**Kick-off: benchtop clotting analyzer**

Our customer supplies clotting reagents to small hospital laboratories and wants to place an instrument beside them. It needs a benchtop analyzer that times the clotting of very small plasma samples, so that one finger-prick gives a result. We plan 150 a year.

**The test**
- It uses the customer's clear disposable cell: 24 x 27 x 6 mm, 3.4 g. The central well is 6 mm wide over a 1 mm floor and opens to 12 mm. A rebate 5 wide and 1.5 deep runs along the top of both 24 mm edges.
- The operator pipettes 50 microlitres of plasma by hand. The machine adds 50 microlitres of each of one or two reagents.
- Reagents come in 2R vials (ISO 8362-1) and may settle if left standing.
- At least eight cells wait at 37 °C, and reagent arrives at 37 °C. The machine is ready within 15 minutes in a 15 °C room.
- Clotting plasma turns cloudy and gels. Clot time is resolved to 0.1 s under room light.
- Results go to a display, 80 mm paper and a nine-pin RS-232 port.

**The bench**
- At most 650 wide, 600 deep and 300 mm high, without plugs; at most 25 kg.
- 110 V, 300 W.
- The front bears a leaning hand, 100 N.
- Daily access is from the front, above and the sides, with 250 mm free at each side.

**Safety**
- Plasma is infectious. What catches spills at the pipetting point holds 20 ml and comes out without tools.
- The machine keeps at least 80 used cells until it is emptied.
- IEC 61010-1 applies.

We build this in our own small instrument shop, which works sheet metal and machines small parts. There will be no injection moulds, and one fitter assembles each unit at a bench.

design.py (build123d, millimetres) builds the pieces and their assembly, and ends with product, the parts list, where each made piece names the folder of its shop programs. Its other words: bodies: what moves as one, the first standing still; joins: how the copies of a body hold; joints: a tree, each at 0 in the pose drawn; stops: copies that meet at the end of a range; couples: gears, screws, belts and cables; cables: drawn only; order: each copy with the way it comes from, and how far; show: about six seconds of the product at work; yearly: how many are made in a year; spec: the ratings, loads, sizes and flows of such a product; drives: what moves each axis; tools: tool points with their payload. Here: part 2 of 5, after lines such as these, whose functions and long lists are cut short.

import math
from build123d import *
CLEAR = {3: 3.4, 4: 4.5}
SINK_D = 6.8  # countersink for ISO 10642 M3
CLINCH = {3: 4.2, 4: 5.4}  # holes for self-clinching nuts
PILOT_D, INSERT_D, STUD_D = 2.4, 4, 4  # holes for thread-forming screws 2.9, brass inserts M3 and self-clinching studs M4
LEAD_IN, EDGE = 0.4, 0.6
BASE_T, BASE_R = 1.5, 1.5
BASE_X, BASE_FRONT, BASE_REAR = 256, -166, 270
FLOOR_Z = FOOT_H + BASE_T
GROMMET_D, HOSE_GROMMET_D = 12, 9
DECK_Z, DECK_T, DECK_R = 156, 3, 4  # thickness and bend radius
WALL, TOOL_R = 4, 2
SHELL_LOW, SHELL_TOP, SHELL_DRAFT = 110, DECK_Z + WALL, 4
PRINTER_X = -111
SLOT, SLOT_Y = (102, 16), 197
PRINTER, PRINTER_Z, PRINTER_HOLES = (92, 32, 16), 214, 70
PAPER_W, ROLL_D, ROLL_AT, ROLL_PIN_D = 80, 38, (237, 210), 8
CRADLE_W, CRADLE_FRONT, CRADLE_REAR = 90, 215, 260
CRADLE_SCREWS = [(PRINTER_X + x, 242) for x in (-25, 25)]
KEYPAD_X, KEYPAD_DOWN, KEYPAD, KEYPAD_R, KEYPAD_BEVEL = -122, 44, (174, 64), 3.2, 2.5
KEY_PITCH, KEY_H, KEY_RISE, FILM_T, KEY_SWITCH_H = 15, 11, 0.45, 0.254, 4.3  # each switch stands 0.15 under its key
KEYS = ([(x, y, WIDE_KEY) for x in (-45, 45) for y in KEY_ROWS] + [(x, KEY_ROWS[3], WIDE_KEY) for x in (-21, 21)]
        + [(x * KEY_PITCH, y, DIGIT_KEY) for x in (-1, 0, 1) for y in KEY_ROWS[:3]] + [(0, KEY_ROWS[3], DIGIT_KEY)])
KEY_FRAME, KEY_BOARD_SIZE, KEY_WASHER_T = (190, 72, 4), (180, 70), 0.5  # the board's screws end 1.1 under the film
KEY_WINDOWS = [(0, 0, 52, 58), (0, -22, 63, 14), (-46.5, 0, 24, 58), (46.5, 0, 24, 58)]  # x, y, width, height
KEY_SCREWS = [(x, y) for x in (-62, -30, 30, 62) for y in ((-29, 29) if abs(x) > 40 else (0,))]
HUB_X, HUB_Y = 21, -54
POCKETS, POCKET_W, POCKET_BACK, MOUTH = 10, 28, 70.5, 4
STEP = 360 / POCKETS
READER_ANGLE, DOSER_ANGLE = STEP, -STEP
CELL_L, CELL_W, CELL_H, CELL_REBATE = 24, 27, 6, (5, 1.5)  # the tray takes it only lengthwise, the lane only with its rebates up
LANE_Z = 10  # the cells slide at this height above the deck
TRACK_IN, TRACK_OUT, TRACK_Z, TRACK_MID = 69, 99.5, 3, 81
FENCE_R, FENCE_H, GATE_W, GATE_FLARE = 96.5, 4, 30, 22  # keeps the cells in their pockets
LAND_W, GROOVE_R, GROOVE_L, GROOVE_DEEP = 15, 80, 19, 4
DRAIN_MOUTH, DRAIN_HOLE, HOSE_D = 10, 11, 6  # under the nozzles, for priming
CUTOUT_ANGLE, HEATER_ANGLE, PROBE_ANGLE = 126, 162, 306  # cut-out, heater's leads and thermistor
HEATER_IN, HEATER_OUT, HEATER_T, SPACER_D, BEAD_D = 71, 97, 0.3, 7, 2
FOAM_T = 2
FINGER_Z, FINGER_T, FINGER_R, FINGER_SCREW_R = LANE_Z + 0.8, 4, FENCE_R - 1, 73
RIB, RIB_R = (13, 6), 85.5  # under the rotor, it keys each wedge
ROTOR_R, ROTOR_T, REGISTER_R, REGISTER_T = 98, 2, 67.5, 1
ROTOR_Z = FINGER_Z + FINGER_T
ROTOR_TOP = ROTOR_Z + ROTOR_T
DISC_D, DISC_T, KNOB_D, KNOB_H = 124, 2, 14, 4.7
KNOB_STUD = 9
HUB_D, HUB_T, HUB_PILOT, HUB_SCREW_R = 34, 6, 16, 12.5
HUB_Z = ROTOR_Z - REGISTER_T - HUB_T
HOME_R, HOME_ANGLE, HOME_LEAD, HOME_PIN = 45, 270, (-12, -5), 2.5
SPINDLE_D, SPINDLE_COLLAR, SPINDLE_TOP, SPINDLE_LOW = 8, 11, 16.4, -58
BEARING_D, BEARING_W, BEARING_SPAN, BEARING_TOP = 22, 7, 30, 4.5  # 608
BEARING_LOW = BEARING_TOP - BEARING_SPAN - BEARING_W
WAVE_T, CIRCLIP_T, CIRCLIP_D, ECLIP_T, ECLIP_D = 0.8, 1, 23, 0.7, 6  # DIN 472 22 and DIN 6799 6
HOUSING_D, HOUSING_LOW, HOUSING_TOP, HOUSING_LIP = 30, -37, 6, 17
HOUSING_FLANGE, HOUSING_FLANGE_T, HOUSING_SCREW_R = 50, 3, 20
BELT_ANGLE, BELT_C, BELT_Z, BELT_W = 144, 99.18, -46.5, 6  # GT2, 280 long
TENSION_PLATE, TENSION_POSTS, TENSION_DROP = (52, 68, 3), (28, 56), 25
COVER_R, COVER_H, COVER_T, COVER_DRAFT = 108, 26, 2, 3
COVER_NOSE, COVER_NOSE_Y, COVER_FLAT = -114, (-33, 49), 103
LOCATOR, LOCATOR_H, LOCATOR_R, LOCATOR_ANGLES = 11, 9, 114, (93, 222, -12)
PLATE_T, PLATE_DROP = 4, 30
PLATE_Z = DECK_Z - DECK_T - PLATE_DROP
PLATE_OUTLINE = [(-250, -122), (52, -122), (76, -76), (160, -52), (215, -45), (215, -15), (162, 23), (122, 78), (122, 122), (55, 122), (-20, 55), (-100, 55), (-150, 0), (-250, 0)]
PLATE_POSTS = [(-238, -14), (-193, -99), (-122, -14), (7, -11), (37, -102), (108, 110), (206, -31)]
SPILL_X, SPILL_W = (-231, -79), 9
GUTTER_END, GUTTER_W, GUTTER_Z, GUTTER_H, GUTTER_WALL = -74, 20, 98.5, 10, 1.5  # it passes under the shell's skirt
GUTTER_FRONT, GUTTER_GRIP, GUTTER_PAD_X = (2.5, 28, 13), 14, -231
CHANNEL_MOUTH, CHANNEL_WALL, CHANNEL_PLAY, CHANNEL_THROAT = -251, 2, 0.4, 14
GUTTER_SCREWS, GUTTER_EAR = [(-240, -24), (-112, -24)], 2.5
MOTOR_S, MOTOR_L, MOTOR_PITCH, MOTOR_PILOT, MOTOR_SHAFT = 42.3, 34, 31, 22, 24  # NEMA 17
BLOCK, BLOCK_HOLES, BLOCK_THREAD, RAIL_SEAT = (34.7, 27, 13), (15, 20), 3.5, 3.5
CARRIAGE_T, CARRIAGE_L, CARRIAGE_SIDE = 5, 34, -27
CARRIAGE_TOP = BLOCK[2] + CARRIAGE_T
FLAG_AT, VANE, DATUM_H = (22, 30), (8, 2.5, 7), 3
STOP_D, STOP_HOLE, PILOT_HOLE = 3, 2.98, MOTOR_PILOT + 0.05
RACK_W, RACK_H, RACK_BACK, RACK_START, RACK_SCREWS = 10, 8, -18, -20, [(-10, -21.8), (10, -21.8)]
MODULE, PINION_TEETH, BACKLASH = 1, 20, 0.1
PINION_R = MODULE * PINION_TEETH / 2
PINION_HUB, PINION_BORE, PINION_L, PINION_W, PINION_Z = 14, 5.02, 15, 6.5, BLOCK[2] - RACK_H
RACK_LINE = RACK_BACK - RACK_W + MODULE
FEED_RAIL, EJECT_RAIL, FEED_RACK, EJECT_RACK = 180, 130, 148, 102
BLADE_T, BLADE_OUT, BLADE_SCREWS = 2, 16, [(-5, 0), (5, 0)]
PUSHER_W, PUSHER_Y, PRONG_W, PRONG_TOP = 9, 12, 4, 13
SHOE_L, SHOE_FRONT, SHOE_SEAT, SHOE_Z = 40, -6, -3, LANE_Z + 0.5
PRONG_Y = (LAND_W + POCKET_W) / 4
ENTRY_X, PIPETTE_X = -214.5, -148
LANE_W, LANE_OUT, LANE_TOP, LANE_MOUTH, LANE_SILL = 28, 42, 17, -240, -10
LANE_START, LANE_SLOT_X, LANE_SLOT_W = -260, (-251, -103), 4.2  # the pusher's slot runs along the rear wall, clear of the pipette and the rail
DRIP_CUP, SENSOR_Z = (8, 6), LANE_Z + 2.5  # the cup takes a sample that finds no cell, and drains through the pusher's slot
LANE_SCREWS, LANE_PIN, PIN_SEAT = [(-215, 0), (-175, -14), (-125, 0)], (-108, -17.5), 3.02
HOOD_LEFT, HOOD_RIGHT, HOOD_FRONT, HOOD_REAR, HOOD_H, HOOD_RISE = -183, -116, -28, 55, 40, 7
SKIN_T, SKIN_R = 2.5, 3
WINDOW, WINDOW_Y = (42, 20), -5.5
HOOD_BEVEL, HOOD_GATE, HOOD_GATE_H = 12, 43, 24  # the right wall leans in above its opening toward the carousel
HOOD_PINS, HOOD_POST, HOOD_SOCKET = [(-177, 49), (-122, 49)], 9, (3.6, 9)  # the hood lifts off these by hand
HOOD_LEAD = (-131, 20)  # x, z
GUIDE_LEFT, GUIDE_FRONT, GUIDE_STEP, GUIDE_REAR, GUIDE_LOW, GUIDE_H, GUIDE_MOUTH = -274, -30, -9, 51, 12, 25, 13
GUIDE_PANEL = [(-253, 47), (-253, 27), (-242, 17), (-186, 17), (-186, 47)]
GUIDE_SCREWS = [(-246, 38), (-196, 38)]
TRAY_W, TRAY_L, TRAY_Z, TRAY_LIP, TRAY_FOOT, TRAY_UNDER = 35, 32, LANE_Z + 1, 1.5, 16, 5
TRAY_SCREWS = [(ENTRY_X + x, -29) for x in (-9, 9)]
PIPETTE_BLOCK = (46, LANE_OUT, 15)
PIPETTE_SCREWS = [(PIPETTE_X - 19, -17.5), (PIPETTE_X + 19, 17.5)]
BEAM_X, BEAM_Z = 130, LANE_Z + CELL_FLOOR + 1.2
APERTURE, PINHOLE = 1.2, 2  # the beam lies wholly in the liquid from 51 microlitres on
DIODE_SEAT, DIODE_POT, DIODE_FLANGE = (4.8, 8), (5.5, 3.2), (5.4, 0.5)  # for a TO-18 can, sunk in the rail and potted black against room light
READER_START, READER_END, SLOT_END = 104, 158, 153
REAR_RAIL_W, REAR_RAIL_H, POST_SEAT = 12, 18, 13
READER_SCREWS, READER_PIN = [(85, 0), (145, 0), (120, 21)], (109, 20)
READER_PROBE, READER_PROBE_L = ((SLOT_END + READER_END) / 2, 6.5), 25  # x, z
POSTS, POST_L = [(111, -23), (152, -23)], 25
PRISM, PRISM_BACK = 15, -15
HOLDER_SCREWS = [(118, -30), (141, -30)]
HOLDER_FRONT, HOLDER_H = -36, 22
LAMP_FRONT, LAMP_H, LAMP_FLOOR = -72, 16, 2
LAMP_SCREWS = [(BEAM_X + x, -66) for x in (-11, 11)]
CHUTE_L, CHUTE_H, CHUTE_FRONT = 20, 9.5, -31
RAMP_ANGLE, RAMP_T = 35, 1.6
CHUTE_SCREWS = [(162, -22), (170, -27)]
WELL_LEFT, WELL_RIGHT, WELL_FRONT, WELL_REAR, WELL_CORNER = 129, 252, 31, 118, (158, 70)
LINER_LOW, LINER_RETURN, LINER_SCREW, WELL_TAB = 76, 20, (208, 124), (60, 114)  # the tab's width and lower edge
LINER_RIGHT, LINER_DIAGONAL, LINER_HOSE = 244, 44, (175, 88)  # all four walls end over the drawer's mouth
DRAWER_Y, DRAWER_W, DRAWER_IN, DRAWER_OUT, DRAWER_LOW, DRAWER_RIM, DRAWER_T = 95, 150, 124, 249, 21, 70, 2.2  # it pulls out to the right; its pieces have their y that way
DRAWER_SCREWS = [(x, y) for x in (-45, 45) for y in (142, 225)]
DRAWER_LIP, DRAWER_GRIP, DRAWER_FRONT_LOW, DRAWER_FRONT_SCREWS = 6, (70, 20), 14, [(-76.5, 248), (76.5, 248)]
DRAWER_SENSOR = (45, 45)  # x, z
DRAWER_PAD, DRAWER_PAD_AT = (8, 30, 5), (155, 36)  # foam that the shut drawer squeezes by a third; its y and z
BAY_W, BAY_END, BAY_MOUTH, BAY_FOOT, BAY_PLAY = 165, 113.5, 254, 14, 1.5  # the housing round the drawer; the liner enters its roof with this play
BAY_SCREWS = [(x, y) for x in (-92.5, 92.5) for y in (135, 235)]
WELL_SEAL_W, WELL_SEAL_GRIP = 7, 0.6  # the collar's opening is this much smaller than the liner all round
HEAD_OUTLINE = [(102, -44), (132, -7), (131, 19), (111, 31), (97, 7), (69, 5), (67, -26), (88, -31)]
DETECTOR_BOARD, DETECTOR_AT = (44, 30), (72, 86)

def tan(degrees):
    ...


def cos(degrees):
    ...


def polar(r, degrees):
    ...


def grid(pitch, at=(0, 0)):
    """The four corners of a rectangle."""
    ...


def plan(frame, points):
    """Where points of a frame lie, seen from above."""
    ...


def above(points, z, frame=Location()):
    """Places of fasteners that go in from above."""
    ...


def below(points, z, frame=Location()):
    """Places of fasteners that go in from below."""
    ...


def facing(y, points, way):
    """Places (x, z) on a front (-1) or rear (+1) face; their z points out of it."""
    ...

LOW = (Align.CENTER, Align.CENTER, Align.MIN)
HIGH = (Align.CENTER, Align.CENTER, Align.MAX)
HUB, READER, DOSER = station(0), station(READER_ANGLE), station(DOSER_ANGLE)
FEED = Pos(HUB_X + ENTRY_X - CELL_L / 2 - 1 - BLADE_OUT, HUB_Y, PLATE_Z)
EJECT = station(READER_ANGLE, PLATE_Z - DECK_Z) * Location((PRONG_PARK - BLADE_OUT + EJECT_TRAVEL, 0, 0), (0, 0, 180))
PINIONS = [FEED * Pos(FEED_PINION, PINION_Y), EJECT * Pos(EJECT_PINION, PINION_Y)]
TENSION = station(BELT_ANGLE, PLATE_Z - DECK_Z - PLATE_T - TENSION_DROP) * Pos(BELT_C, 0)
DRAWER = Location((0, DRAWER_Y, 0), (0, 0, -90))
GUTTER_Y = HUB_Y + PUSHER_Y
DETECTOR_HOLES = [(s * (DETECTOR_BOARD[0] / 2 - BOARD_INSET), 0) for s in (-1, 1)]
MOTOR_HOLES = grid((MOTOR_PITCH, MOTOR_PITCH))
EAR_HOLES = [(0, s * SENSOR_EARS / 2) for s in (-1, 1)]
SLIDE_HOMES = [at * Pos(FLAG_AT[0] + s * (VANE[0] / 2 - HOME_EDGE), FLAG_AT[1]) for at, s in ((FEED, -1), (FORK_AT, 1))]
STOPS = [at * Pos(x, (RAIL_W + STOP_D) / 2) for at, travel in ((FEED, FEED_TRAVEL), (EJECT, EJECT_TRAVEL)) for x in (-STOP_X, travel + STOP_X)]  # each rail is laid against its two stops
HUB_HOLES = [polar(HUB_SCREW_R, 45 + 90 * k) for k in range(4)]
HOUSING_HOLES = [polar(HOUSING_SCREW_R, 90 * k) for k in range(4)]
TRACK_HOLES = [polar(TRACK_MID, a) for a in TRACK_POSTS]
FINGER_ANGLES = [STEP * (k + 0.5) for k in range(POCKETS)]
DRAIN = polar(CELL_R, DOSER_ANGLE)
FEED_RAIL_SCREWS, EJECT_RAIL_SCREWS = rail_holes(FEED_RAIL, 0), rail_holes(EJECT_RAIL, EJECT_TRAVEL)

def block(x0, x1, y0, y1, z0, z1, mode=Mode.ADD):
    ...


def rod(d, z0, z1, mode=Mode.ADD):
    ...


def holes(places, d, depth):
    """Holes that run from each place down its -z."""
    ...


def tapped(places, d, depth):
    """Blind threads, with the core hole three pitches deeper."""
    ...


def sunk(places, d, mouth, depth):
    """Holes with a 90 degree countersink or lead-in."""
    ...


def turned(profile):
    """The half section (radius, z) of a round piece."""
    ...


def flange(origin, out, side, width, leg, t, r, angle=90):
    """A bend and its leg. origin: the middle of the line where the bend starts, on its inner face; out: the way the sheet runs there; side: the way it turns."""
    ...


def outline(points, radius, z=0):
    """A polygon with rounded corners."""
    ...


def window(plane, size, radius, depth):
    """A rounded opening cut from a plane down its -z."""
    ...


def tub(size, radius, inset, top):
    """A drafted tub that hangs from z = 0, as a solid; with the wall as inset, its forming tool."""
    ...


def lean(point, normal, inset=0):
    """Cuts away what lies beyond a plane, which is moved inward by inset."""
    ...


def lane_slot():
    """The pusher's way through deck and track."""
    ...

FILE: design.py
def make_printer_bracket():  # origin on the deck below the printer's middle line
    turn, half = BASE_T + BASE_R, CRADLE_W / 2
    front, shelf, pin = CRADLE_FRONT + turn, PRINTER_Z - DECK_Z, ROLL_AT[1] - DECK_Z
    with BuildPart() as bracket:
        block(-half + turn, half - turn, front + 6, CRADLE_REAR, 0, BASE_T)
        block(-half + turn + 2, half - turn - 2, front, CRADLE_REAR, 0, BASE_T)
        for s in (-1, 1):
            flange((s * (half - turn), (front + 6 + CRADLE_REAR) / 2, BASE_T), (s, 0, 0), (0, 0, 1), CRADLE_REAR - front - 6, pin + 8 - turn, BASE_T, BASE_R)
        width = CRADLE_W - 2 * turn - 4
        flange((0, front, BASE_T), (0, -1, 0), (0, 0, 1), width, shelf - 2 * turn, BASE_T, BASE_R)
        flange((0, CRADLE_FRONT, shelf - turn), (0, 0, 1), (0, -1, 0), width, PRINTER[1], BASE_T, BASE_R)
        with BuildSketch(Plane.YZ):
            with Locations((ROLL_AT[0], pin + 10.15)):
                SlotCenterToCenter(20, ROLL_PIN_D - 2 + 0.3, rotation=90)
        extrude(amount=half, both=True, mode=Mode.SUBTRACT)
        holes(above([(x - PRINTER_X, y) for x, y in CRADLE_SCREWS], BASE_T), CLEAR[3], BASE_T)
        holes(above([(s * PRINTER_HOLES / 2, SLOT_Y) for s in (-1, 1)], shelf), CLEAR[3], BASE_T)
    return bracket.part


ROLL_PIN_L, ROLL_PIN_NECK = CRADLE_W + 8, CRADLE_W / 2 - BASE_T - 0.5


def make_roll_spindle():
    r, end = ROLL_PIN_D / 2, ROLL_PIN_L / 2
    half = [(r, ROLL_PIN_NECK), (r - 1, ROLL_PIN_NECK), (r - 1, end - LEAD_IN), (r - 1 - LEAD_IN, end), (0, end)]
    with BuildPart() as spindle:
        revolve(turned([(x, -z) for x, z in half[::-1]] + half), Axis.Z)
    return spindle.part


def keypad_body(grow, low):
    """The keys as raised pads on a plate; without the film's thickness, the embossing tool."""
    with BuildPart() as body:
        with BuildSketch(Plane.XY.offset(low)):
            Rectangle(KEYPAD[0] - 3, KEYPAD[1] - 3)
        extrude(amount=grow - low)
        for x, y, width in KEYS:
            for z, inset in ((grow, 0), (grow + KEY_RISE, KEY_RISE)):
                with BuildSketch(Plane((x, y, z))):
                    edge = inset + (FILM_T - grow) * tan(22.5)
                    RectangleRounded(width - 2 * edge, KEY_H - 2 * edge, 3 - edge)
            loft()
    return body.part


def make_keypad():
    with BuildPart() as keypad:
        add(keypad_body(FILM_T, 0))
        add(keypad_body(0, -1), mode=Mode.SUBTRACT)
    return keypad.part


def make_key_frame():
    with BuildPart() as frame:
        with BuildSketch():
            RectangleRounded(*KEY_FRAME[:2], 3)
            for x, y, width, high in KEY_WINDOWS:  # the film spans each group of keys freely, so a key takes about 3 N
                with Locations((x, y)):
                    RectangleRounded(width, high, 2, mode=Mode.SUBTRACT)
            with Locations(*KEY_SCREWS):
                Circle(INSERT_D / 2, mode=Mode.SUBTRACT)
        extrude(amount=KEY_FRAME[2])
    return frame.part


def make_waste_liner():
    turn = BASE_T + BASE_R
    left, right, front, top = WELL_LEFT + 0.5, LINER_RIGHT, WELL_FRONT + 0.5, SHELL_TOP - 0.5
    inner = WELL_REAR - BASE_T
    with BuildPart() as liner:
        block(left + turn, right - turn, inner, WELL_REAR, LINER_LOW, top)
        flange((left + turn, inner, (LINER_LOW + top) / 2), (-1, 0, 0), (0, -1, 0), top - LINER_LOW, WELL_REAR - turn - WELL_CORNER[1] - 0.5, BASE_T, BASE_R)
        flange((right - turn, inner, (LINER_LOW + DECK_Z - 2) / 2), (1, 0, 0), (0, -1, 0), DECK_Z - 2 - LINER_LOW, WELL_REAR - front - 2 * turn, BASE_T, BASE_R)
        flange((right - BASE_T, front + turn, (LINER_LOW + DECK_Z - 2) / 2), (0, -1, 0), (-1, 0, 0), DECK_Z - 2 - LINER_LOW, LINER_RETURN, BASE_T, BASE_R)
        block(right - BASE_T, right, front + turn + 2, WELL_REAR - turn - 2, DECK_Z - 2, top - turn)
        flange((right, (front + WELL_REAR) / 2, top - turn), (0, 0, 1), (1, 0, 0), WELL_REAR - front - 2 * turn - 4, WELL_RIGHT - 0.5 - right - BASE_R, BASE_T, BASE_R)
        holes(facing(WELL_REAR, [LINER_SCREW], 1), CLEAR[3], BASE_T)
    return liner.part


LINER_FRONT = WELL_FRONT + 0.5 + BASE_T


def make_liner_front():  # spot-welded inside the liner's return, it shuts the well toward the drives
    bend, top = WELL_CORNER[0] + 1, DECK_Z - 2
    with BuildPart() as wall:
        block(bend, LINER_RIGHT - 5, LINER_FRONT, LINER_FRONT + BASE_T, LINER_LOW, top)
        flange((bend, LINER_FRONT + BASE_T, (LINER_LOW + top) / 2), (-1, 0, 0), (0, 1, 0), top - LINER_LOW, LINER_DIAGONAL, BASE_T, BASE_R, 90 - READER_ANGLE)
        holes(facing(LINER_FRONT, [LINER_HOSE], -1), HOSE_GROMMET_D, BASE_T)
    return wall.part


def make_drawer_guide():
    turn, half = BASE_T + BASE_R, DRAWER_W / 2 + 2.5
    front, rear, leg = DRAWER_IN - 2.5 + turn, DRAWER_OUT - 6, DRAWER_RIM - 0.05 - FLOOR_Z - turn
    with BuildPart() as guide:
        block(-half + turn, half - turn, front + 2, rear, 0, BASE_T)
        block(-half + turn + 2, half - turn - 2, front, rear, 0, BASE_T)
        for s in (-1, 1):
            flange((s * (half - turn), (front + 2 + rear) / 2, BASE_T), (s, 0, 0), (0, 0, 1), rear - front - 2, leg, BASE_T, BASE_R)
        flange((0, front, BASE_T), (0, -1, 0), (0, 0, 1), 2 * (half - turn - 2), leg, BASE_T, BASE_R)
        holes(above(DRAWER_SCREWS, BASE_T) + facing(front - turn, [(DRAWER_SENSOR[0], DRAWER_SENSOR[1] - FLOOR_Z)], -1), CLINCH[4], BASE_T)
    return guide.part


def liner_plan(grow):
    """The liner's outside, seen from above and grown all round."""
    left, right, front, rear = WELL_LEFT + 0.5 - grow, LINER_RIGHT + grow, WELL_FRONT + 0.5 - grow, WELL_REAR + grow
    return [(WELL_CORNER[0] + 0.5 - grow * tan(45 - READER_ANGLE / 2), front), (right, front), (right, rear), (left, rear), (left, WELL_CORNER[1] + 0.5 - grow * tan(READER_ANGLE / 2))]


def make_well_seal():  # a foam collar on the housing's roof; the liner is lowered through it
    with BuildPart() as seal:
        extrude(outline(liner_plan(WELL_SEAL_W), 5), amount=FOAM_T)
        extrude(outline(liner_plan(-WELL_SEAL_GRIP), BASE_T + BASE_R - WELL_SEAL_GRIP), amount=FOAM_T, mode=Mode.SUBTRACT)
        block(WELL_CORNER[0] - 2, LINER_RIGHT - LINER_RETURN - 4, WELL_FRONT, LINER_FRONT + WELL_SEAL_GRIP, 0, FOAM_T)
    return seal.part


def make_drawer_housing():  # shuts the waste bay off from the supply, the boards and the fan's air
    turn, relief = BASE_T + BASE_R, 2
    half, root, foot, shoulder = BAY_W / 2 - BASE_R, BAY_END + turn, FLOOR_Z + turn, LINER_LOW - BASE_R
    with BuildPart() as housing:
        block(-half, half, root + relief, BAY_MOUTH, LINER_LOW, LINER_LOW + BASE_T)
        block(-half + relief, half - relief, root, BAY_MOUTH, LINER_LOW, LINER_LOW + BASE_T)
        for s in (-1, 1):
            flange((s * half, (root + relief + BAY_MOUTH) / 2, LINER_LOW), (s, 0, 0), (0, 0, -1), BAY_MOUTH - root - relief, shoulder - foot, BASE_T, BASE_R)
            x = s * (BAY_W + BASE_T) / 2
            block(x - BASE_T / 2, x + BASE_T / 2, BAY_END, BAY_MOUTH, foot, shoulder - relief)
            flange((s * (BAY_W / 2 + BASE_T), (BAY_END + BAY_MOUTH - relief) / 2, foot), (0, 0, -1), (s, 0, 0), BAY_MOUTH - relief - BAY_END, BAY_FOOT, BASE_T, BASE_R)
        flange((0, root, LINER_LOW), (0, -1, 0), (0, 0, -1), 2 * (half - relief), shoulder - FLOOR_Z - 0.5, BASE_T, BASE_R)
        block(-half - 1, half + 1, BAY_END, BAY_END + BASE_T, FLOOR_Z + 0.5, shoulder - relief)
        extrude(outline(plan(DRAWER.inverse(), liner_plan(BAY_PLAY)), 2, LINER_LOW), amount=BASE_T, mode=Mode.SUBTRACT)
        holes(above(BAY_SCREWS, FLOOR_Z + BASE_T), CLINCH[4], BASE_T)
        holes(facing(BAY_END, [DRAWER_SENSOR], -1), 6, BASE_T)  # for the sensor's tail
    return housing.part


def drawer_body(inset, top):
    """The drawer's tub as a solid; with the wall as inset, its forming tool."""
    return Pos(0, (DRAWER_IN + DRAWER_OUT) / 2, DRAWER_RIM) * tub((DRAWER_W, DRAWER_OUT - DRAWER_IN, DRAWER_RIM - DRAWER_LOW), 10, inset, top - DRAWER_RIM)


def make_waste_drawer():
    half, top = DRAWER_W / 2 + DRAWER_LIP, DRAWER_RIM + DRAWER_T
    with BuildPart() as drawer:
        block(-half, half, DRAWER_IN - DRAWER_LIP, BASE_X - 2, DRAWER_RIM, top)
        add(drawer_body(0, DRAWER_RIM))
        add(drawer_body(DRAWER_T, top + 1), mode=Mode.SUBTRACT)
        holes(above(DRAWER_FRONT_SCREWS, top), CLEAR[3], DRAWER_T)
    return drawer.part


def make_drawer_front():  # the drawer's grip and stop; with it, the drawer goes in one way only
    half, seat = DRAWER_W / 2 + DRAWER_LIP, DRAWER_RIM + DRAWER_T
    with BuildPart() as front:
        block(-half, half, BASE_X, BASE_X + BASE_T, DRAWER_FRONT_LOW, seat - BASE_R)
        flange((0, BASE_X, seat - BASE_R), (0, 0, 1), (0, -1, 0), 2 * half, 11, BASE_T, BASE_R)
        block(10 - half, half - 10, DRAWER_IN, DRAWER_OUT - 1.5, seat, seat + BASE_T, Mode.SUBTRACT)  # clears the drawer's mouth
        window(Plane(facing(BASE_X + BASE_T, [(0, DRAWER_RIM - DRAWER_GRIP[1])], 1)[0]), DRAWER_GRIP, 8, BASE_T)
        holes(above(DRAWER_FRONT_SCREWS, seat + BASE_T), CLEAR[3], BASE_T)
    return front.part


# ================================================================ carousel
def pocket_sketch():
    """The ten pockets, with a lead-in at each mouth."""
    half, edge = POCKET_W / 2, math.sqrt(ROTOR_R**2 - (POCKET_W / 2) ** 2)
    side = [(POCKET_BACK, half), (edge - MOUTH - 1, half), (edge + MOUTH, half + 2 * MOUTH)]
    with BuildSketch() as one:
        Polygon(*[(x, -y) for x, y in side], *side[::-1], align=None)
        with Locations((POCKET_BACK + 0.6, -half + 1.6), (POCKET_BACK + 0.6, half - 1.6)):
            Circle(1.7)  # clears the cell's corners
    with BuildSketch() as pockets:
        with PolarLocations(0, POCKETS):
            add(one.sketch)
    return pockets.sketch


def rib_sketch():
    with BuildSketch() as ribs:
        with PolarLocations(RIB_R, POCKETS, STEP / 2):
            RectangleRounded(*RIB, 1)
    return ribs.sketch


def make_rotor():
    with BuildPart() as rotor:
        with BuildSketch(Plane.XY.offset(ROTOR_Z)):
            Circle(ROTOR_R)
            add(pocket_sketch(), mode=Mode.SUBTRACT)
        extrude(amount=ROTOR_T)
        rod(2 * REGISTER_R, ROTOR_Z - REGISTER_T, ROTOR_Z)  # the wedges butt on this register
        with BuildSketch(Plane.XY.offset(ROTOR_Z)):
            add(rib_sketch())
        extrude(amount=-REGISTER_T)
        holes(above([(0, 0)], ROTOR_TOP), HUB_PILOT, 3)
        holes(above([polar(FINGER_SCREW_R, a) for a in FINGER_ANGLES], ROTOR_TOP), CLEAR[3], 3)
        sunk(above(HUB_HOLES, ROTOR_TOP), CLEAR[3], SINK_D, 3)
        holes(above([polar(HOME_R, HOME_ANGLE)], ROTOR_TOP), HOME_PIN - 0.02, 3)
    return rotor.part


def make_finger():
    with BuildPart() as finger:
        with BuildSketch(Plane.XY.offset(FINGER_Z)):
            Circle(FINGER_R)
            Circle(REGISTER_R + 0.05, mode=Mode.SUBTRACT)
            for s in (-1, 1):
                with Locations(Location((0, 0), s * STEP / 2)):
                    with Locations((0, s * (ROTOR_R - POCKET_W / 2))):
                        Rectangle(4 * ROTOR_R, 2 * ROTOR_R, mode=Mode.SUBTRACT)
            add(pocket_sketch(), rotation=STEP / 2, mode=Mode.SUBTRACT)
        extrude(amount=FINGER_T)
        window(Plane((RIB_R + RIB[0] / 2, 0, ROTOR_Z)), (2 * RIB[0] + 5, RIB[1] + 0.05), 2.8, REGISTER_T + 0.2)  # takes the rotor's rib
        holes(above([(FINGER_SCREW_R, 0)], ROTOR_Z), 3, FINGER_T)
    return finger.part

def make_disc():
    with BuildPart() as disc:
        with BuildSketch():
            Circle(DISC_D / 2)
            Circle(CLEAR[4] / 2, mode=Mode.SUBTRACT)
        extrude(amount=DISC_T)
    return disc.part


KNOB_PROFILE = [(0, -KNOB_STUD), (1.5, -KNOB_STUD), (2, 0.5 - KNOB_STUD), (2, -1.5), (1.5, -1.5), (1.5, 0),  # M4 stud and its relief
                (KNOB_D / 2, 0), (KNOB_D / 2, KNOB_H - EDGE), (KNOB_D / 2 - EDGE, KNOB_H), (0, KNOB_H)]


def make_knob():
    with BuildPart() as knob:
        revolve(turned(KNOB_PROFILE), Axis.Z)
    return knob.part


HUB_TOP = HUB_T + ROTOR_T + REGISTER_T - 0.2
HUB_PROFILE = [(HUB_D / 2, 0), (HUB_D / 2, HUB_T), (HUB_PILOT / 2 - 0.02, HUB_T), (HUB_PILOT / 2 - 0.02, HUB_TOP - LEAD_IN), (HUB_PILOT / 2 - 0.02 - LEAD_IN, HUB_TOP)]


def make_hub():
    with BuildPart() as hub:
        revolve(turned([(0, 0), *HUB_PROFILE, (0, HUB_TOP)]), Axis.Z)
        sunk(below([(0, 0)], 0), SPINDLE_D, SPINDLE_D + 2 * LEAD_IN, HUB_TOP)
        holes(above(HUB_HOLES, HUB_T), 3, HUB_T)
        side = [Location((HUB_D / 2, 0, HUB_T / 2), (0, 90, 0))]
        holes(side, 3, HUB_D / 2 - 2)
        holes(side, CLEAR[3], 7)
    return hub.part


JOURNAL_R, HUB_SEAT_R, FLAT_R = SPINDLE_D / 2, SPINDLE_D / 2 - 0.01, SPINDLE_D / 2 - 0.5
ECLIP_Z = BEARING_LOW - ECLIP_T - 0.05
PULLEY_Z = BELT_Z - 11.5
SPINDLE_FLATS, FLAT_W, SPINDLE_THREAD = (PULLEY_Z + 3.5, HUB_Z + HUB_T / 2), 5, 9


def make_spindle():
    with BuildPart() as spindle:
        revolve(turned([(0, SPINDLE_LOW), (JOURNAL_R - LEAD_IN, SPINDLE_LOW), (JOURNAL_R, SPINDLE_LOW + LEAD_IN), (JOURNAL_R, ECLIP_Z), (ECLIP_D / 2, ECLIP_Z), (ECLIP_D / 2, BEARING_LOW), (JOURNAL_R, BEARING_LOW),
                        (JOURNAL_R, BEARING_TOP), (SPINDLE_COLLAR / 2, BEARING_TOP), (SPINDLE_COLLAR / 2, HUB_Z), (HUB_SEAT_R, HUB_Z), (HUB_SEAT_R, SPINDLE_TOP - LEAD_IN), (HUB_SEAT_R - LEAD_IN, SPINDLE_TOP), (0, SPINDLE_TOP)]), Axis.Z)
        tapped(above([(0, 0)], SPINDLE_TOP), 4, SPINDLE_THREAD)
        for z in SPINDLE_FLATS:  # flats for the set screws
            block(FLAT_R, SPINDLE_D, -SPINDLE_D, SPINDLE_D, z - FLAT_W / 2, z + FLAT_W / 2, Mode.SUBTRACT)
    return spindle.part


CIRCLIP_Z = BEARING_LOW - WAVE_T - CIRCLIP_T


def make_bearing_housing():  # its collar keeps spills out
    r, bore = HOUSING_D / 2, BEARING_D / 2
    with BuildPart() as housing:
        revolve(turned([(r - LEAD_IN, HOUSING_LOW), (r, HOUSING_LOW + LEAD_IN), (r, 0), (HOUSING_FLANGE / 2, 0), (HOUSING_FLANGE / 2, HOUSING_FLANGE_T), (r - 1, HOUSING_FLANGE_T), (r - 1, HOUSING_TOP), (HOUSING_LIP / 2, HOUSING_TOP),
                        (HOUSING_LIP / 2, BEARING_TOP), (bore, BEARING_TOP), (bore, CIRCLIP_Z + CIRCLIP_T + 0.1), (CIRCLIP_D / 2, CIRCLIP_Z + CIRCLIP_T + 0.1), (CIRCLIP_D / 2, CIRCLIP_Z), (bore, CIRCLIP_Z), (bore, HOUSING_LOW + LEAD_IN), (bore + LEAD_IN, HOUSING_LOW)]), Axis.Z)
        holes(above(HOUSING_HOLES, HOUSING_FLANGE_T), CLEAR[3], HOUSING_FLANGE_T)
    return housing.part


SPACER = (BEARING_D - 0.1, 18.5, BEARING_SPAN - BEARING_W)


def make_outer_spacer():  # passes the wave washer's force to the upper bearing
    with BuildPart() as spacer:
        with BuildSketch():
            Circle(SPACER[0] / 2)
            Circle(SPACER[1] / 2, mode=Mode.SUBTRACT)
        extrude(amount=SPACER[2])
    return spacer.part


def track_sketch(inner, outer):
    """A ring that is open where the reader's lane leaves it."""
    with BuildSketch() as ring:
        Circle(outer)
        Circle(inner, mode=Mode.SUBTRACT)
        with Locations(Location(polar(TRACK_MID, READER_ANGLE), READER_ANGLE)):
            Rectangle(50, POCKET_W, mode=Mode.SUBTRACT)
    return ring.sketch


def gate_sketch():
    """A gate in the fence; its flared ends turn a stray cell back into its pocket."""
    tip, flare = (FENCE_R + 0.5, GATE_W / 2), 16
    side = [(TRACK_MID, tip[1] + flare), (tip[0] - flare * tan(GATE_FLARE), tip[1] + flare), tip, (TRACK_OUT + 8, tip[1])]
    with BuildSketch() as gate:
        Polygon(*[(x, -y) for x, y in side], *side[::-1], align=None)
    return gate.sketch


def groove_sketch():
    """The two spill grooves beside a pocket's land; each is shut at both ends and holds 0.45 ml."""
    with BuildSketch() as grooves:
        with Locations((GROOVE_R, 0)), GridLocations(0, 2 * PRONG_Y, 1, 2):
            SlotOverall(GROOVE_L, (POCKET_W - LAND_W) / 2)
    return grooves.sketch


GATES = (READER_ANGLE, 180)


def make_heated_track():
    high = LANE_Z - TRACK_Z
    with BuildPart() as track:
        extrude(track_sketch(TRACK_IN, TRACK_OUT), amount=high)
        with BuildSketch(Plane.XY.offset(high)):
            Circle(TRACK_OUT)
            Circle(FENCE_R, mode=Mode.SUBTRACT)
            for angle in GATES:
                add(gate_sketch(), rotation=angle, mode=Mode.SUBTRACT)
        extrude(amount=FENCE_H)
        with BuildSketch(Plane.XY.offset(high)):
            with PolarLocations(0, POCKETS):
                add(groove_sketch())
        extrude(amount=-GROOVE_DEEP, mode=Mode.SUBTRACT)
        holes(above(TRACK_HOLES + [polar(TRACK_MID, PROBE_ANGLE)], high), 3, high)
        holes(above([polar(TRACK_MID, CUTOUT_ANGLE)], high), 4, high)
        sunk(above([DRAIN], high), 6, DRAIN_MOUTH, high)  # the pumps are primed into this through an empty pocket
    return track.part


def make_insulation():
    with BuildPart() as foam:
        extrude(track_sketch(TRACK_IN + 1, TRACK_OUT - 1), amount=FOAM_T)
        holes(above(TRACK_HOLES, FOAM_T), SPACER_D + 0.4, FOAM_T)
        holes(above([polar(TRACK_MID, PROBE_ANGLE), DRAIN], FOAM_T), 12, FOAM_T)
        holes(above([polar(TRACK_MID, a) for a in (CUTOUT_ANGLE, HEATER_ANGLE)], FOAM_T), 17, FOAM_T)
    return foam.part


def cover_body(inset=0, low=0):
    """The carousel cover as a solid; with the wall as inset, its forming tool."""
    with BuildPart() as body:
        for z in (low, COVER_H - inset):
            less = inset / cos(COVER_DRAFT) + z * tan(COVER_DRAFT)
            with BuildSketch(Plane.XY.offset(z)):
                Circle(COVER_R - less)
                corners = [(COVER_NOSE + 8, y - math.copysign(8, y)) for y in COVER_NOSE_Y]
                for x, y in corners:  # a nose reaches toward the hood
                    touch = math.degrees(math.atan2(y, x) - math.copysign(math.acos((COVER_R - 8) / math.hypot(x, y)), y))
                    out = polar(8 - less, touch)
                    Polygon(*[(0, 0), polar(COVER_R - less, touch), (x + out[0], y + out[1]), (x, y), (COVER_NOSE + less, y), (COVER_NOSE + less, 0)][:: 1 if y > 0 else -1], align=None)
                with Locations(*corners):
                    Circle(8 - less)
                with Locations(Location(polar(COVER_FLAT - less + 10, READER_ANGLE), READER_ANGLE)):
                    Rectangle(20, COVER_R, mode=Mode.SUBTRACT)
        loft(ruled=True)
        fillet(body.edges().group_by(Axis.Z)[-1], TOOL_R + COVER_T - inset)
    return body.part


def cover_notch():
    """The opening round the dispenser."""
    x, y = [p[0] for p in HEAD_OUTLINE], [p[1] for p in HEAD_OUTLINE]
    corners = [(x[0] - 1, y[0] - 4), (140, y[0] - 4), (140, y[3] + 3), (x[3] - 3, y[3] + 3), (x[4] - 2, y[4] + 3), (x[5] - 3, y[5] + 3), (x[6] - 4, y[6] - 3), (x[7] - 2, y[7] - 3)]
    return outline(plan(Rot(0, 0, DOSER_ANGLE), corners), 3.2, -1)


COVER_GATES = [(180, LANE_OUT + 3, LANE_TOP + 1.5), (READER_ANGLE, POCKET_W + 6, LANE_TOP + 1.5), (266, 8, 7)]  # two lanes and a notch in the front rim


def make_cover():
    with BuildPart() as cover:
        add(cover_body())
        add(cover_body(COVER_T, -1), mode=Mode.SUBTRACT)
        extrude(cover_notch(), amount=COVER_H + 2, mode=Mode.SUBTRACT)
        for angle, width, high in COVER_GATES:
            with Locations(Location(polar(COVER_R, angle), angle)):
                Box(24, width, high, align=LOW, mode=Mode.SUBTRACT)
    return cover.part


def make_locator():
    with BuildPart() as locator:
        Box(LOCATOR, LOCATOR, LOCATOR_H, align=LOW)
        fillet(locator.edges().filter_by(Axis.Z), 1.5)
        tapped(below([(0, 0)], 0), 3, 5.8)
    return locator.part


def make_tension_plate():
    with BuildPart() as tension:
        with BuildSketch():
            RectangleRounded(*TENSION_PLATE[:2], 4)
            Circle(MOTOR_PILOT / 2 + 0.15, mode=Mode.SUBTRACT)
            with Locations(*MOTOR_HOLES):
                Circle(CLEAR[3] / 2, mode=Mode.SUBTRACT)
            with Locations(*grid(TENSION_POSTS)):
                SlotCenterToCenter(5, CLEAR[3], mode=Mode.SUBTRACT)
        extrude(amount=-TENSION_PLATE[2])
    return tension.part


# ================================================================ drive plate and slides
def make_drive_plate():
    top = Pos(0, 0, -PLATE_Z)
    with BuildPart() as drive:
        extrude(outline(PLATE_OUTLINE, 6), amount=-PLATE_T)
        window(Plane((sum(SPILL_X) / 2, GUTTER_Y, 0)), (SPILL_X[1] - SPILL_X[0], SPILL_W), 4, PLATE_T)  # what comes through the pusher's slot falls on into the gutter
        holes(above([(HUB_X, HUB_Y)], 0), HOUSING_D + 0.3, PLATE_T)
        holes(above(plan(HUB, GUIDE_SCREWS), 0), 8, PLATE_T)  # for the driver
        holes([top * at for at in PINIONS], PILOT_HOLE, PLATE_T)
        holes([top * at for at in STOPS], STOP_HOLE, PLATE_T)
        plain = PLATE_POSTS + plan(TENSION, grid(TENSION_POSTS)) + plan(Pos(*DETECTOR_AT), DETECTOR_HOLES) + [p for at in PINIONS for p in plan(at, MOTOR_HOLES)]
        holes(above(plain, 0), CLEAR[3], PLATE_T)
        threads = plan(FEED, FEED_RAIL_SCREWS) + plan(EJECT, EJECT_RAIL_SCREWS) + plan(READER, LAMP_SCREWS) + GUTTER_SCREWS + [p for at in SLIDE_HOMES for p in plan(at, EAR_HOLES)]
        holes(above(threads, 0), 3, PLATE_T)
    return drive.part


GUTTER_PAD_SEAT = GUTTER_W / 2 + round(2 / 3 * DRAWER_PAD[2], 1)


def make_feed_gutter():  # keeps spills off the boards; it holds 24 ml, and is drawn out through the left wall to be emptied and disinfected
    half, (thick, wide, high), grip = GUTTER_W / 2, GUTTER_FRONT, -BASE_X - GUTTER_GRIP
    with BuildPart() as gutter:
        block(-BASE_X, GUTTER_END, -half, half, 0, GUTTER_H)
        chamfer(gutter.edges().group_by(Axis.X)[-1], 2)
        window(Plane(((GUTTER_END - BASE_X) / 2, 0, GUTTER_H)), (GUTTER_END + BASE_X - 4 * GUTTER_WALL, GUTTER_W - 2 * GUTTER_WALL), 4, GUTTER_H - GUTTER_WALL)
        fillet([e for e in gutter.edges() if abs(e.center().Z - GUTTER_WALL) < 0.01], 2)
        block(-BASE_X - thick, -BASE_X, -wide / 2, wide / 2, GUTTER_H - high, GUTTER_H)
        block(grip, -BASE_X - thick, -half, half, 2, GUTTER_H)
        block(grip + 2, -BASE_X - thick, -half, half, 2, GUTTER_H - 2, Mode.SUBTRACT)  # a finger hooks in from below
    return gutter.part


def make_gutter_guide():  # hangs under the drive plate; its throat leads the drops into the gutter
    half, roof, top = GUTTER_W / 2 + CHANNEL_PLAY, GUTTER_H + CHANNEL_PLAY, PLATE_Z - PLATE_T - GUTTER_Z
    screws = [(x, y - GUTTER_Y) for x, y in GUTTER_SCREWS]
    with BuildPart() as guide:
        for x, y in screws:
            block(x - 5, x + 5, 0, y + 5, top - GUTTER_EAR, top)
        for wall, mode in ((CHANNEL_WALL, Mode.ADD), (0, Mode.SUBTRACT)):
            block(CHANNEL_MOUTH, GUTTER_END + 1 + wall, -half - wall, half + wall, -wall, roof + wall, mode)
            block(CHANNEL_MOUTH, GUTTER_PAD_X + DRAWER_PAD[1] / 2 + 3 + wall, -GUTTER_PAD_SEAT - wall, 0, -wall, roof + wall, mode)
            block(CHANNEL_MOUTH + 5 - wall, SPILL_X[1] + 0.5 + wall, -CHANNEL_THROAT / 2 - wall, CHANNEL_THROAT / 2 + wall, roof, top, mode)
        holes(above(screws, top), CLEAR[3], GUTTER_EAR)
    return guide.part


def make_carriage():
    half, side, arm = CARRIAGE_L / 2, BLOCK[1] / 2, VANE[0] / 2
    x, y = FLAG_AT
    with BuildPart() as carriage:
        extrude(outline([(-half, CARRIAGE_SIDE), (half, CARRIAGE_SIDE), (half, -2), (x + arm, side - 6), (x + arm, y + 5), (x - arm, y + 5), (x - arm, side), (-half, side)], 3.5), amount=CARRIAGE_T)
        block(-half, half, RACK_BACK, -side, -DATUM_H, 0)  # rack and rail block are laid against this rib, which sets the mesh
        with Locations(FLAG_AT):
            Box(*VANE, align=HIGH)
        holes(above(grid(BLOCK_HOLES) + RACK_SCREWS, CARRIAGE_T), CLEAR[3], CARRIAGE_T)
        holes(above(BLADE_SCREWS, CARRIAGE_T), 3, CARRIAGE_T)
    return carriage.part


def rack(length):
    """A rack of 20 degree teeth with a gap at x = 0."""
    pitch = math.pi * MODULE
    gap = lambda depth: pitch / 4 + BACKLASH / 2 - depth * tan(20)
    first, last = math.floor(RACK_START / pitch), math.ceil((RACK_START + length) / pitch)
    with BuildPart() as bar:
        block(RACK_START, RACK_START + length, RACK_BACK - RACK_W, RACK_BACK, 0, RACK_H)
        with BuildSketch():
            with Locations(*[(k * pitch, RACK_LINE) for k in range(first, last + 1)]):
                Polygon((-gap(-1.2), -1.2), (gap(-1.2), -1.2), (gap(1.25), 1.25), (-gap(1.25), 1.25), align=None)
        extrude(amount=RACK_H, mode=Mode.SUBTRACT)
        holes(above(RACK_SCREWS, RACK_H), 3, RACK_H)
    return bar.part


def make_feed_rack():
    return rack(FEED_RACK)


def make_ejector_rack():
    return rack(EJECT_RACK)


PINION_SCREW_Z = (RACK_H + PINION_L) / 2


def make_pinion():
    base, root, tip = PINION_R * cos(20), PINION_R - 1.25 * MODULE, PINION_R + MODULE
    involute = lambda r: math.degrees(math.sqrt((r / base) ** 2 - 1) - math.acos(base / r))
    half = lambda r: math.degrees((math.pi * MODULE - 2 * BACKLASH) / 4 / PINION_R) + involute(PINION_R) - involute(r)
    with BuildSketch() as tooth:
        with BuildLine():
            for s in (-1, 1):
                Line(polar(root - 0.2, s * half(base)), polar(base, s * half(base)))
                ThreePointArc(*[polar(r, s * half(r)) for r in (base, PINION_R, tip)])
            ThreePointArc(polar(tip, -half(tip)), (tip, 0), polar(tip, half(tip)))
            Line(polar(root - 0.2, -half(base)), polar(root - 0.2, half(base)))
        make_face()
    with BuildPart() as pinion:
        with BuildSketch():
            Circle(root)
            with PolarLocations(0, PINION_TEETH):
                add(tooth.sketch)
        extrude(amount=PINION_W)  # the carriage passes 1.5 above the teeth
        rod(PINION_HUB, PINION_W, PINION_L)
        sunk(below([(0, 0)], 0), PINION_BORE, PINION_BORE + 2 * LEAD_IN, PINION_L)
        holes([Location((PINION_HUB / 2, 0, PINION_SCREW_Z), (0, 90, 0))], 3, PINION_HUB / 2 - 1)
    return pinion.part


BLADE_FOOT, BLADE_NECK = (19, 11), PLATE_DROP - CARRIAGE_TOP - 2.5
BLADE_DECK = DECK_Z - PLATE_Z - CARRIAGE_TOP  # the deck's top, above the carriage


def make_pusher():  # rises beside the rail, and carries the shoe
    root, shoe = PUSHER_Y - 1.5 * BLADE_T, BLADE_DECK + SHOE_Z
    with BuildPart() as pusher:
        Box(*BLADE_FOOT, BLADE_T, align=LOW)
        block(-PUSHER_W / 2, PUSHER_W / 2, 0, root, 0, BLADE_T)
        flange((0, root, BLADE_T), (0, 1, 0), (0, 0, 1), PUSHER_W, shoe + CELL_H - 2 * BLADE_T, BLADE_T, BLADE_T)
        holes(above(BLADE_SCREWS, BLADE_T), CLEAR[3], BLADE_T)
        holes(facing(PUSHER_Y + BLADE_T / 2, [(0, shoe + CELL_H / 2)], 1), 3, BLADE_T)
    return pusher.part


def make_pusher_shoe():  # pushes the cell on its middle; its tail shuts the entry
    rear, seat = PUSHER_Y + BLADE_T / 2, PUSHER_W / 2 + 0.05
    with BuildPart() as shoe:
        block(BLADE_OUT - SHOE_L, BLADE_OUT, SHOE_FRONT, rear, 0, CELL_H)
        block(-seat, seat, rear - BLADE_T, rear, 0, CELL_H, Mode.SUBTRACT)
        block(-seat, seat, SHOE_FRONT, SHOE_SEAT, 0, CELL_H, Mode.SUBTRACT)
        holes(facing(SHOE_SEAT, [(0, CELL_H / 2)], -1), 3.2, rear - SHOE_SEAT)
    return shoe.part


def make_fork():
    gap, half, root = PRONG_Y - PRONG_W / 2, PRONG_Y + PRONG_W / 2, BLADE_OUT - 2 * BLADE_T
    with BuildPart() as fork:
        block(-BLADE_FOOT[0] / 2, root, -half, half, 0, BLADE_T)
        flange((root, 0, BLADE_T), (1, 0, 0), (0, 0, 1), 2 * half, BLADE_DECK + PRONG_TOP - 2 * BLADE_T, BLADE_T, BLADE_T)
        holes(above(BLADE_SCREWS, BLADE_T), CLEAR[3], BLADE_T)
        block(0, 2 * BLADE_OUT, -gap, gap, BLADE_NECK, 40, Mode.SUBTRACT)
        for x, y in grid(BLOCK_HOLES):  # clears the carriage's screw heads
            block(-10, 11, min(y * 0.65, 2 * y), max(y * 0.65, 2 * y), 0, BLADE_T, Mode.SUBTRACT)
    return fork.part


# ================================================================ feed station
def make_feed_track():
    half = LANE_OUT / 2
    with BuildPart() as track:
        block(LANE_START, -TRACK_MID, -half, half, 0, LANE_TOP)
        block(LANE_START, -TRACK_MID, -LANE_W / 2, LANE_W / 2, LANE_Z, LANE_TOP, Mode.SUBTRACT)
        rod(2 * TRACK_OUT + 2, 0, LANE_TOP, Mode.SUBTRACT)
        window(Plane((HOOD_LEFT - 50, LANE_SILL - 10, LANE_TOP)), (100, 20), 3.5, LANE_TOP)
        extrude(lane_slot(), amount=LANE_Z, mode=Mode.SUBTRACT)
        window(Plane((PIPETTE_X, DRIP_CUP[0] / 2, LANE_Z)), (DRIP_CUP[0], 2 * DRIP_CUP[0]), 3.5, DRIP_CUP[1])
        tapped(below(LANE_SCREWS, 0), 3, 6)
        holes(below([LANE_PIN], 0), PIN_SEAT, 9)
        tapped(above(PIPETTE_SCREWS, LANE_TOP), 3, 6)
        holes(facing(half, [(PIPETTE_X, SENSOR_Z)], 1), 4, half - LANE_W / 2)
    return track.part


def make_pipette_guide():
    high = PIPETTE_BLOCK[2]
    with BuildPart() as guide:
        with Locations((PIPETTE_X, 0)):
            Box(*PIPETTE_BLOCK, align=LOW)
            with Locations((0, (CELL_REBATE[0] - LANE_W) / 2)):  # this rib runs in the cell's rebate, and stops one that is upside down
                Box(PIPETTE_BLOCK[0], CELL_REBATE[0] - 1, LANE_TOP - LANE_Z - CELL_H + 1, align=HIGH)
        funnel = above([(PIPETTE_X, 0)], high)
        holes(funnel, 15.6, 1.5)
        sunk([funnel[0] * Pos(0, 0, -1.5)], 4, 11, high)
        holes(above(PIPETTE_SCREWS, high), CLEAR[3], high)
    return guide.part


def make_tray():
    rear = -LANE_OUT / 2 - 0.5
    with BuildPart() as tray:
        block(ENTRY_X - TRAY_W / 2, ENTRY_X + TRAY_W / 2, rear - TRAY_L, rear, 0, TRAY_Z + TRAY_LIP)
        fillet(tray.edges().filter_by(Axis.Z), 1.5)
        block(ENTRY_X - CELL_L / 2 - 0.5, ENTRY_X + CELL_L / 2 + 0.5, rear - TRAY_L, rear, TRAY_Z, TRAY_Z + TRAY_LIP, Mode.SUBTRACT)
        block(ENTRY_X - TRAY_W, ENTRY_X + TRAY_W, rear - TRAY_L, rear - TRAY_FOOT, 0, TRAY_UNDER, Mode.SUBTRACT)
        tapped(below(TRAY_SCREWS, 0), 3, 8)
    return tray.part


def soft_block(x0, x1, y0, y1, high, radius=SKIN_R):
    """A block on the deck with its upper and upright edges rounded."""
    with BuildPart() as body:
        block(x0, x1, y0, y1, 0, high)
        fillet([e for e in body.edges() if e.center().Z > 0.1], radius)
    return body.part


def make_feed_guide():
    right, gate = HOOD_LEFT - 0.5, TRAY_W / 2 + 0.5
    with BuildPart() as guide:
        with BuildPart() as top:
            extrude(outline([(GUIDE_LEFT + 1, GUIDE_STEP), (LANE_MOUTH + 3, GUIDE_STEP), (LANE_MOUTH + 3, GUIDE_MOUTH), (right + 9, GUIDE_MOUTH), (right + 9, GUIDE_REAR), (GUIDE_LEFT + 1, GUIDE_REAR)], 4), amount=GUIDE_H)
            fillet(top.edges().group_by(Axis.Z)[-1], SKIN_R)
        add(soft_block(GUIDE_LEFT, LANE_MOUTH - 0.5, GUIDE_FRONT, GUIDE_STEP + 9, GUIDE_LOW))
        add(soft_block(ENTRY_X + gate, right + 9, GUIDE_FRONT, -LANE_W / 2, GUIDE_LOW + 2))
        block(LANE_MOUTH - 4, right, -LANE_OUT / 2, LANE_SILL - 0.4, 0, LANE_Z)  # the sill between tray and lane
        block(LANE_MOUTH - 4, right, -LANE_OUT / 2, -LANE_W / 2, 0, TRAY_Z)  # the cell drops behind this lip
        block(right, right + 10, GUIDE_FRONT, GUIDE_REAR, 0, GUIDE_H, Mode.SUBTRACT)
        block(LANE_MOUTH - 0.4, right, LANE_SILL - 0.4, LANE_OUT / 2 + 0.4, 0, LANE_TOP + 0.4, Mode.SUBTRACT)
        block(right - 4.5, right, LANE_SILL - 4, LANE_SILL, 0, LANE_Z, Mode.SUBTRACT)
        inside, roof = GUIDE_LEFT + 1 + SKIN_T, GUIDE_H - SKIN_T
        block(inside, LANE_MOUTH - 3, GUIDE_STEP + SKIN_T, GUIDE_REAR - SKIN_T, 0, roof, Mode.SUBTRACT)
        block(inside, right - SKIN_T, LANE_OUT / 2 + 3, GUIDE_REAR - SKIN_T, 0, roof, Mode.SUBTRACT)
        block(inside, LANE_MOUTH - 3, GUIDE_FRONT + SKIN_T, GUIDE_STEP, 0, GUIDE_LOW - SKIN_T, Mode.SUBTRACT)
        block(LANE_START - 0.4, LANE_MOUTH, LANE_SILL - 0.4, LANE_OUT / 2 + 0.4, 0, LANE_Z + 0.4, Mode.SUBTRACT)  # room for the track's tail and the shoe
        block(inside, LANE_MOUTH, GUIDE_STEP + SKIN_T, LANE_OUT / 2 + 3, 0, LANE_TOP + 0.4, Mode.SUBTRACT)
        extrude(outline(GUIDE_PANEL, 2, GUIDE_H), amount=-0.6, mode=Mode.SUBTRACT)  # the label's panel
        with Locations(*GUIDE_SCREWS):
            rod(7, 0, roof)
        holes(below(GUIDE_SCREWS, 0), PILOT_D, 9)
    return guide.part


def hood_body(inset, low):
    with BuildPart() as body:
        block(HOOD_LEFT - 2, HOOD_RIGHT + 2, HOOD_FRONT - 2, HOOD_REAR + 2, low, 2 * HOOD_H)
        for x, y, n in ((HOOD_RIGHT, 0, (1, 0)), (HOOD_LEFT, 0, (-1, 0)), (0, HOOD_FRONT, (0, -1)), (0, HOOD_REAR, (0, 1))):
            lean((x, y, 0), (*n, tan(2)), inset)
        lean((HOOD_RIGHT - 1, 0, HOOD_GATE_H + 2), (1, 0, tan(HOOD_BEVEL)), inset)
        lean((0, HOOD_FRONT, HOOD_H), (0, -HOOD_RISE, HOOD_REAR - HOOD_FRONT), inset)
        fillet([e for e in body.edges() if e.center().Z > low + 1], SKIN_R + 0.5 - inset)
    return body.part


def make_hood():
    with BuildPart() as posts:  # they fill the rear corners from the deck to the roof
        with Locations(*HOOD_PINS):
            Box(HOOD_POST, HOOD_POST, 2 * HOOD_H, align=LOW)
        add(hood_body(1, 0), mode=Mode.INTERSECT)
    with BuildPart() as hood:
        add(hood_body(0, 0))
        add(hood_body(SKIN_T, -1), mode=Mode.SUBTRACT)
        add(posts.part)
        sunk(below(HOOD_PINS, 0), HOOD_SOCKET[0], HOOD_SOCKET[0] + 2, HOOD_SOCKET[1])
        block(HOOD_LEFT - 1, HOOD_RIGHT + 1, -LANE_OUT / 2 - 0.5, LANE_OUT / 2 + 0.5, 0, LANE_TOP + 0.5, Mode.SUBTRACT)
        block(HOOD_RIGHT - 2 * SKIN_T, HOOD_RIGHT + 1, -LANE_OUT / 2 - 0.5, HOOD_GATE, 0, HOOD_GATE_H, Mode.SUBTRACT)
        window(Plane((PIPETTE_X, WINDOW_Y, 2 * HOOD_H)), WINDOW, 2.5, HOOD_H + 5)
        with BuildSketch(Plane.XZ.offset(-HOOD_REAR)):  # the sensor's lead stays behind when the hood is lifted
            with Locations((HOOD_LEAD[0], 0)):
                SlotCenterToCenter(2 * HOOD_LEAD[1], 5, rotation=90)
        extrude(amount=2 * SKIN_T, mode=Mode.SUBTRACT)
    return hood.part

# ================================================================ reader station
def make_reader_track():  # stands on insulating spacers, and has its own heater and thermistor
    half, rear = POCKET_W / 2, POCKET_W / 2 + REAR_RAIL_W
    with BuildPart() as track:
        block(TRACK_IN, READER_END, -LAND_W / 2, LAND_W / 2, TRACK_Z, LANE_Z)
        block(SLOT_END - 10, READER_END, -half, half, TRACK_Z, LANE_Z)
        with BuildSketch(Plane.XY.offset(TRACK_Z)):  # the rear rail, with a lead-in
            Polygon((READER_START, half + 2), (READER_START + MOUTH, half), (READER_END, half), (READER_END, rear), (READER_START, rear), align=None)
        extrude(amount=REAR_RAIL_H - TRACK_Z)
        block(POSTS[1][0] - 6, READER_END, POSTS[1][1] - 8, -half, TRACK_Z, POST_SEAT)
        for s in (-1, 1):  # the fork's prongs run in these
            window(Plane(((SLOT_END + TRACK_IN) / 2, s * PRONG_Y, LANE_Z)), (SLOT_END - TRACK_IN, half - LAND_W / 2), 2.6, LANE_Z)
        holes(below(READER_SCREWS[:2], TRACK_Z), 3, LANE_Z - TRACK_Z)
        tapped(below(READER_SCREWS[2:], TRACK_Z), 3, 8)
        holes(above(READER_SCREWS[2:], REAR_RAIL_H), 2.5, REAR_RAIL_H)
        holes(below([READER_PIN], TRACK_Z), PIN_SEAT, 6)
        holes(above(POSTS[1:], POST_SEAT), 4, POST_SEAT)
        for seat in (DIODE_POT, DIODE_SEAT):
            holes(facing(rear, [(BEAM_X, BEAM_Z)], 1), *seat)
        with Locations(*facing(rear - DIODE_SEAT[1], [(BEAM_X, BEAM_Z)], 1)):  # the drill's point
            Cone(0, DIODE_SEAT[0] / 2, DIODE_SEAT[0] / 2 / tan(59), align=HIGH, mode=Mode.SUBTRACT)
        holes(facing(rear, [(BEAM_X, BEAM_Z)], 1), APERTURE, REAR_RAIL_W)
        holes(facing(rear, [READER_PROBE], 1), BEAD_D + 0.1, READER_PROBE_L)
    return track.part


def make_prism_holder():
    back, cheek = -POCKET_W / 2 - 0.2, PRISM / 2 + 0.1
    with BuildPart() as holder:
        block(READER_START + 1, POSTS[1][0] - 7, HOLDER_FRONT, back, 0, POST_SEAT)
        fillet(holder.edges().filter_by(Axis.Z), 2)
        block(BEAM_X - cheek - 3, BEAM_X + cheek + 3, PRISM_BACK - 11, back, POST_SEAT, HOLDER_H)
        window(Plane((BEAM_X, PRISM_BACK - 4, HOLDER_H)), (2 * cheek, 28), 2.6, HOLDER_H - BEAM_Z + PRISM / 2)
        holes(above([(BEAM_X, PRISM_BACK - PRISM / 2)], BEAM_Z), PINHOLE, BEAM_Z)
        holes(above(POSTS[:1], POST_SEAT), 4, POST_SEAT)
        holes(above(HOLDER_SCREWS, POST_SEAT), CLEAR[3], POST_SEAT)
    return holder.part


def make_lamp_block():
    cheek, head = PRISM / 2 + 0.1, LAMP_FRONT + 12
    with BuildPart() as lamp:
        side = [(cheek + 3, PRISM_BACK), (cheek + 3, head + 4), (16, head), (16, LAMP_FRONT)]
        with BuildSketch():
            Polygon(*[(BEAM_X - x, y) for x, y in side], *[(BEAM_X + x, y) for x, y in side[::-1]], align=None)
            fillet([v for v in vertices() if abs(v.Y - head - 4) < 0.1], 4)
        extrude(amount=LAMP_H)
        window(Plane((BEAM_X, head + 30, LAMP_H)), (2 * cheek, 60), 3.2, LAMP_H - LAMP_FLOOR)
        holes(above(LAMP_SCREWS, LAMP_H), CLEAR[3], LAMP_H)
        holes(facing(LAMP_FRONT, [(BEAM_X, LAMP_FLOOR + PRISM / 2)], -1), 5.1, 12)
    return lamp.part


def make_chute():
    half, end, tip = POCKET_W / 2 + 0.5, READER_END + CHUTE_L, CHUTE_H - CHUTE_L * tan(RAMP_ANGLE)
    with BuildPart() as chute:
        block(READER_END, end, CHUTE_FRONT, -half, 0, CHUTE_H)
        with BuildSketch(Plane.XZ):
            Polygon((READER_END, CHUTE_H), (READER_END, 0), (READER_END + (CHUTE_H - RAMP_T) / tan(RAMP_ANGLE), 0), (end, tip - RAMP_T), (end, tip), align=None)
        extrude(amount=half, both=True)
        holes(below(CHUTE_SCREWS, 0), PILOT_D, 8)
    return chute.part


# ================================================================ dispenser
HEAD_SCREW_SEAT, ROD_SEAT = 25, 17


def across(x, points):
    """Places (y, z) on a face that looks toward +x."""
    return [Location((x, y, z), (0, 90, 0)) for y, z in points]
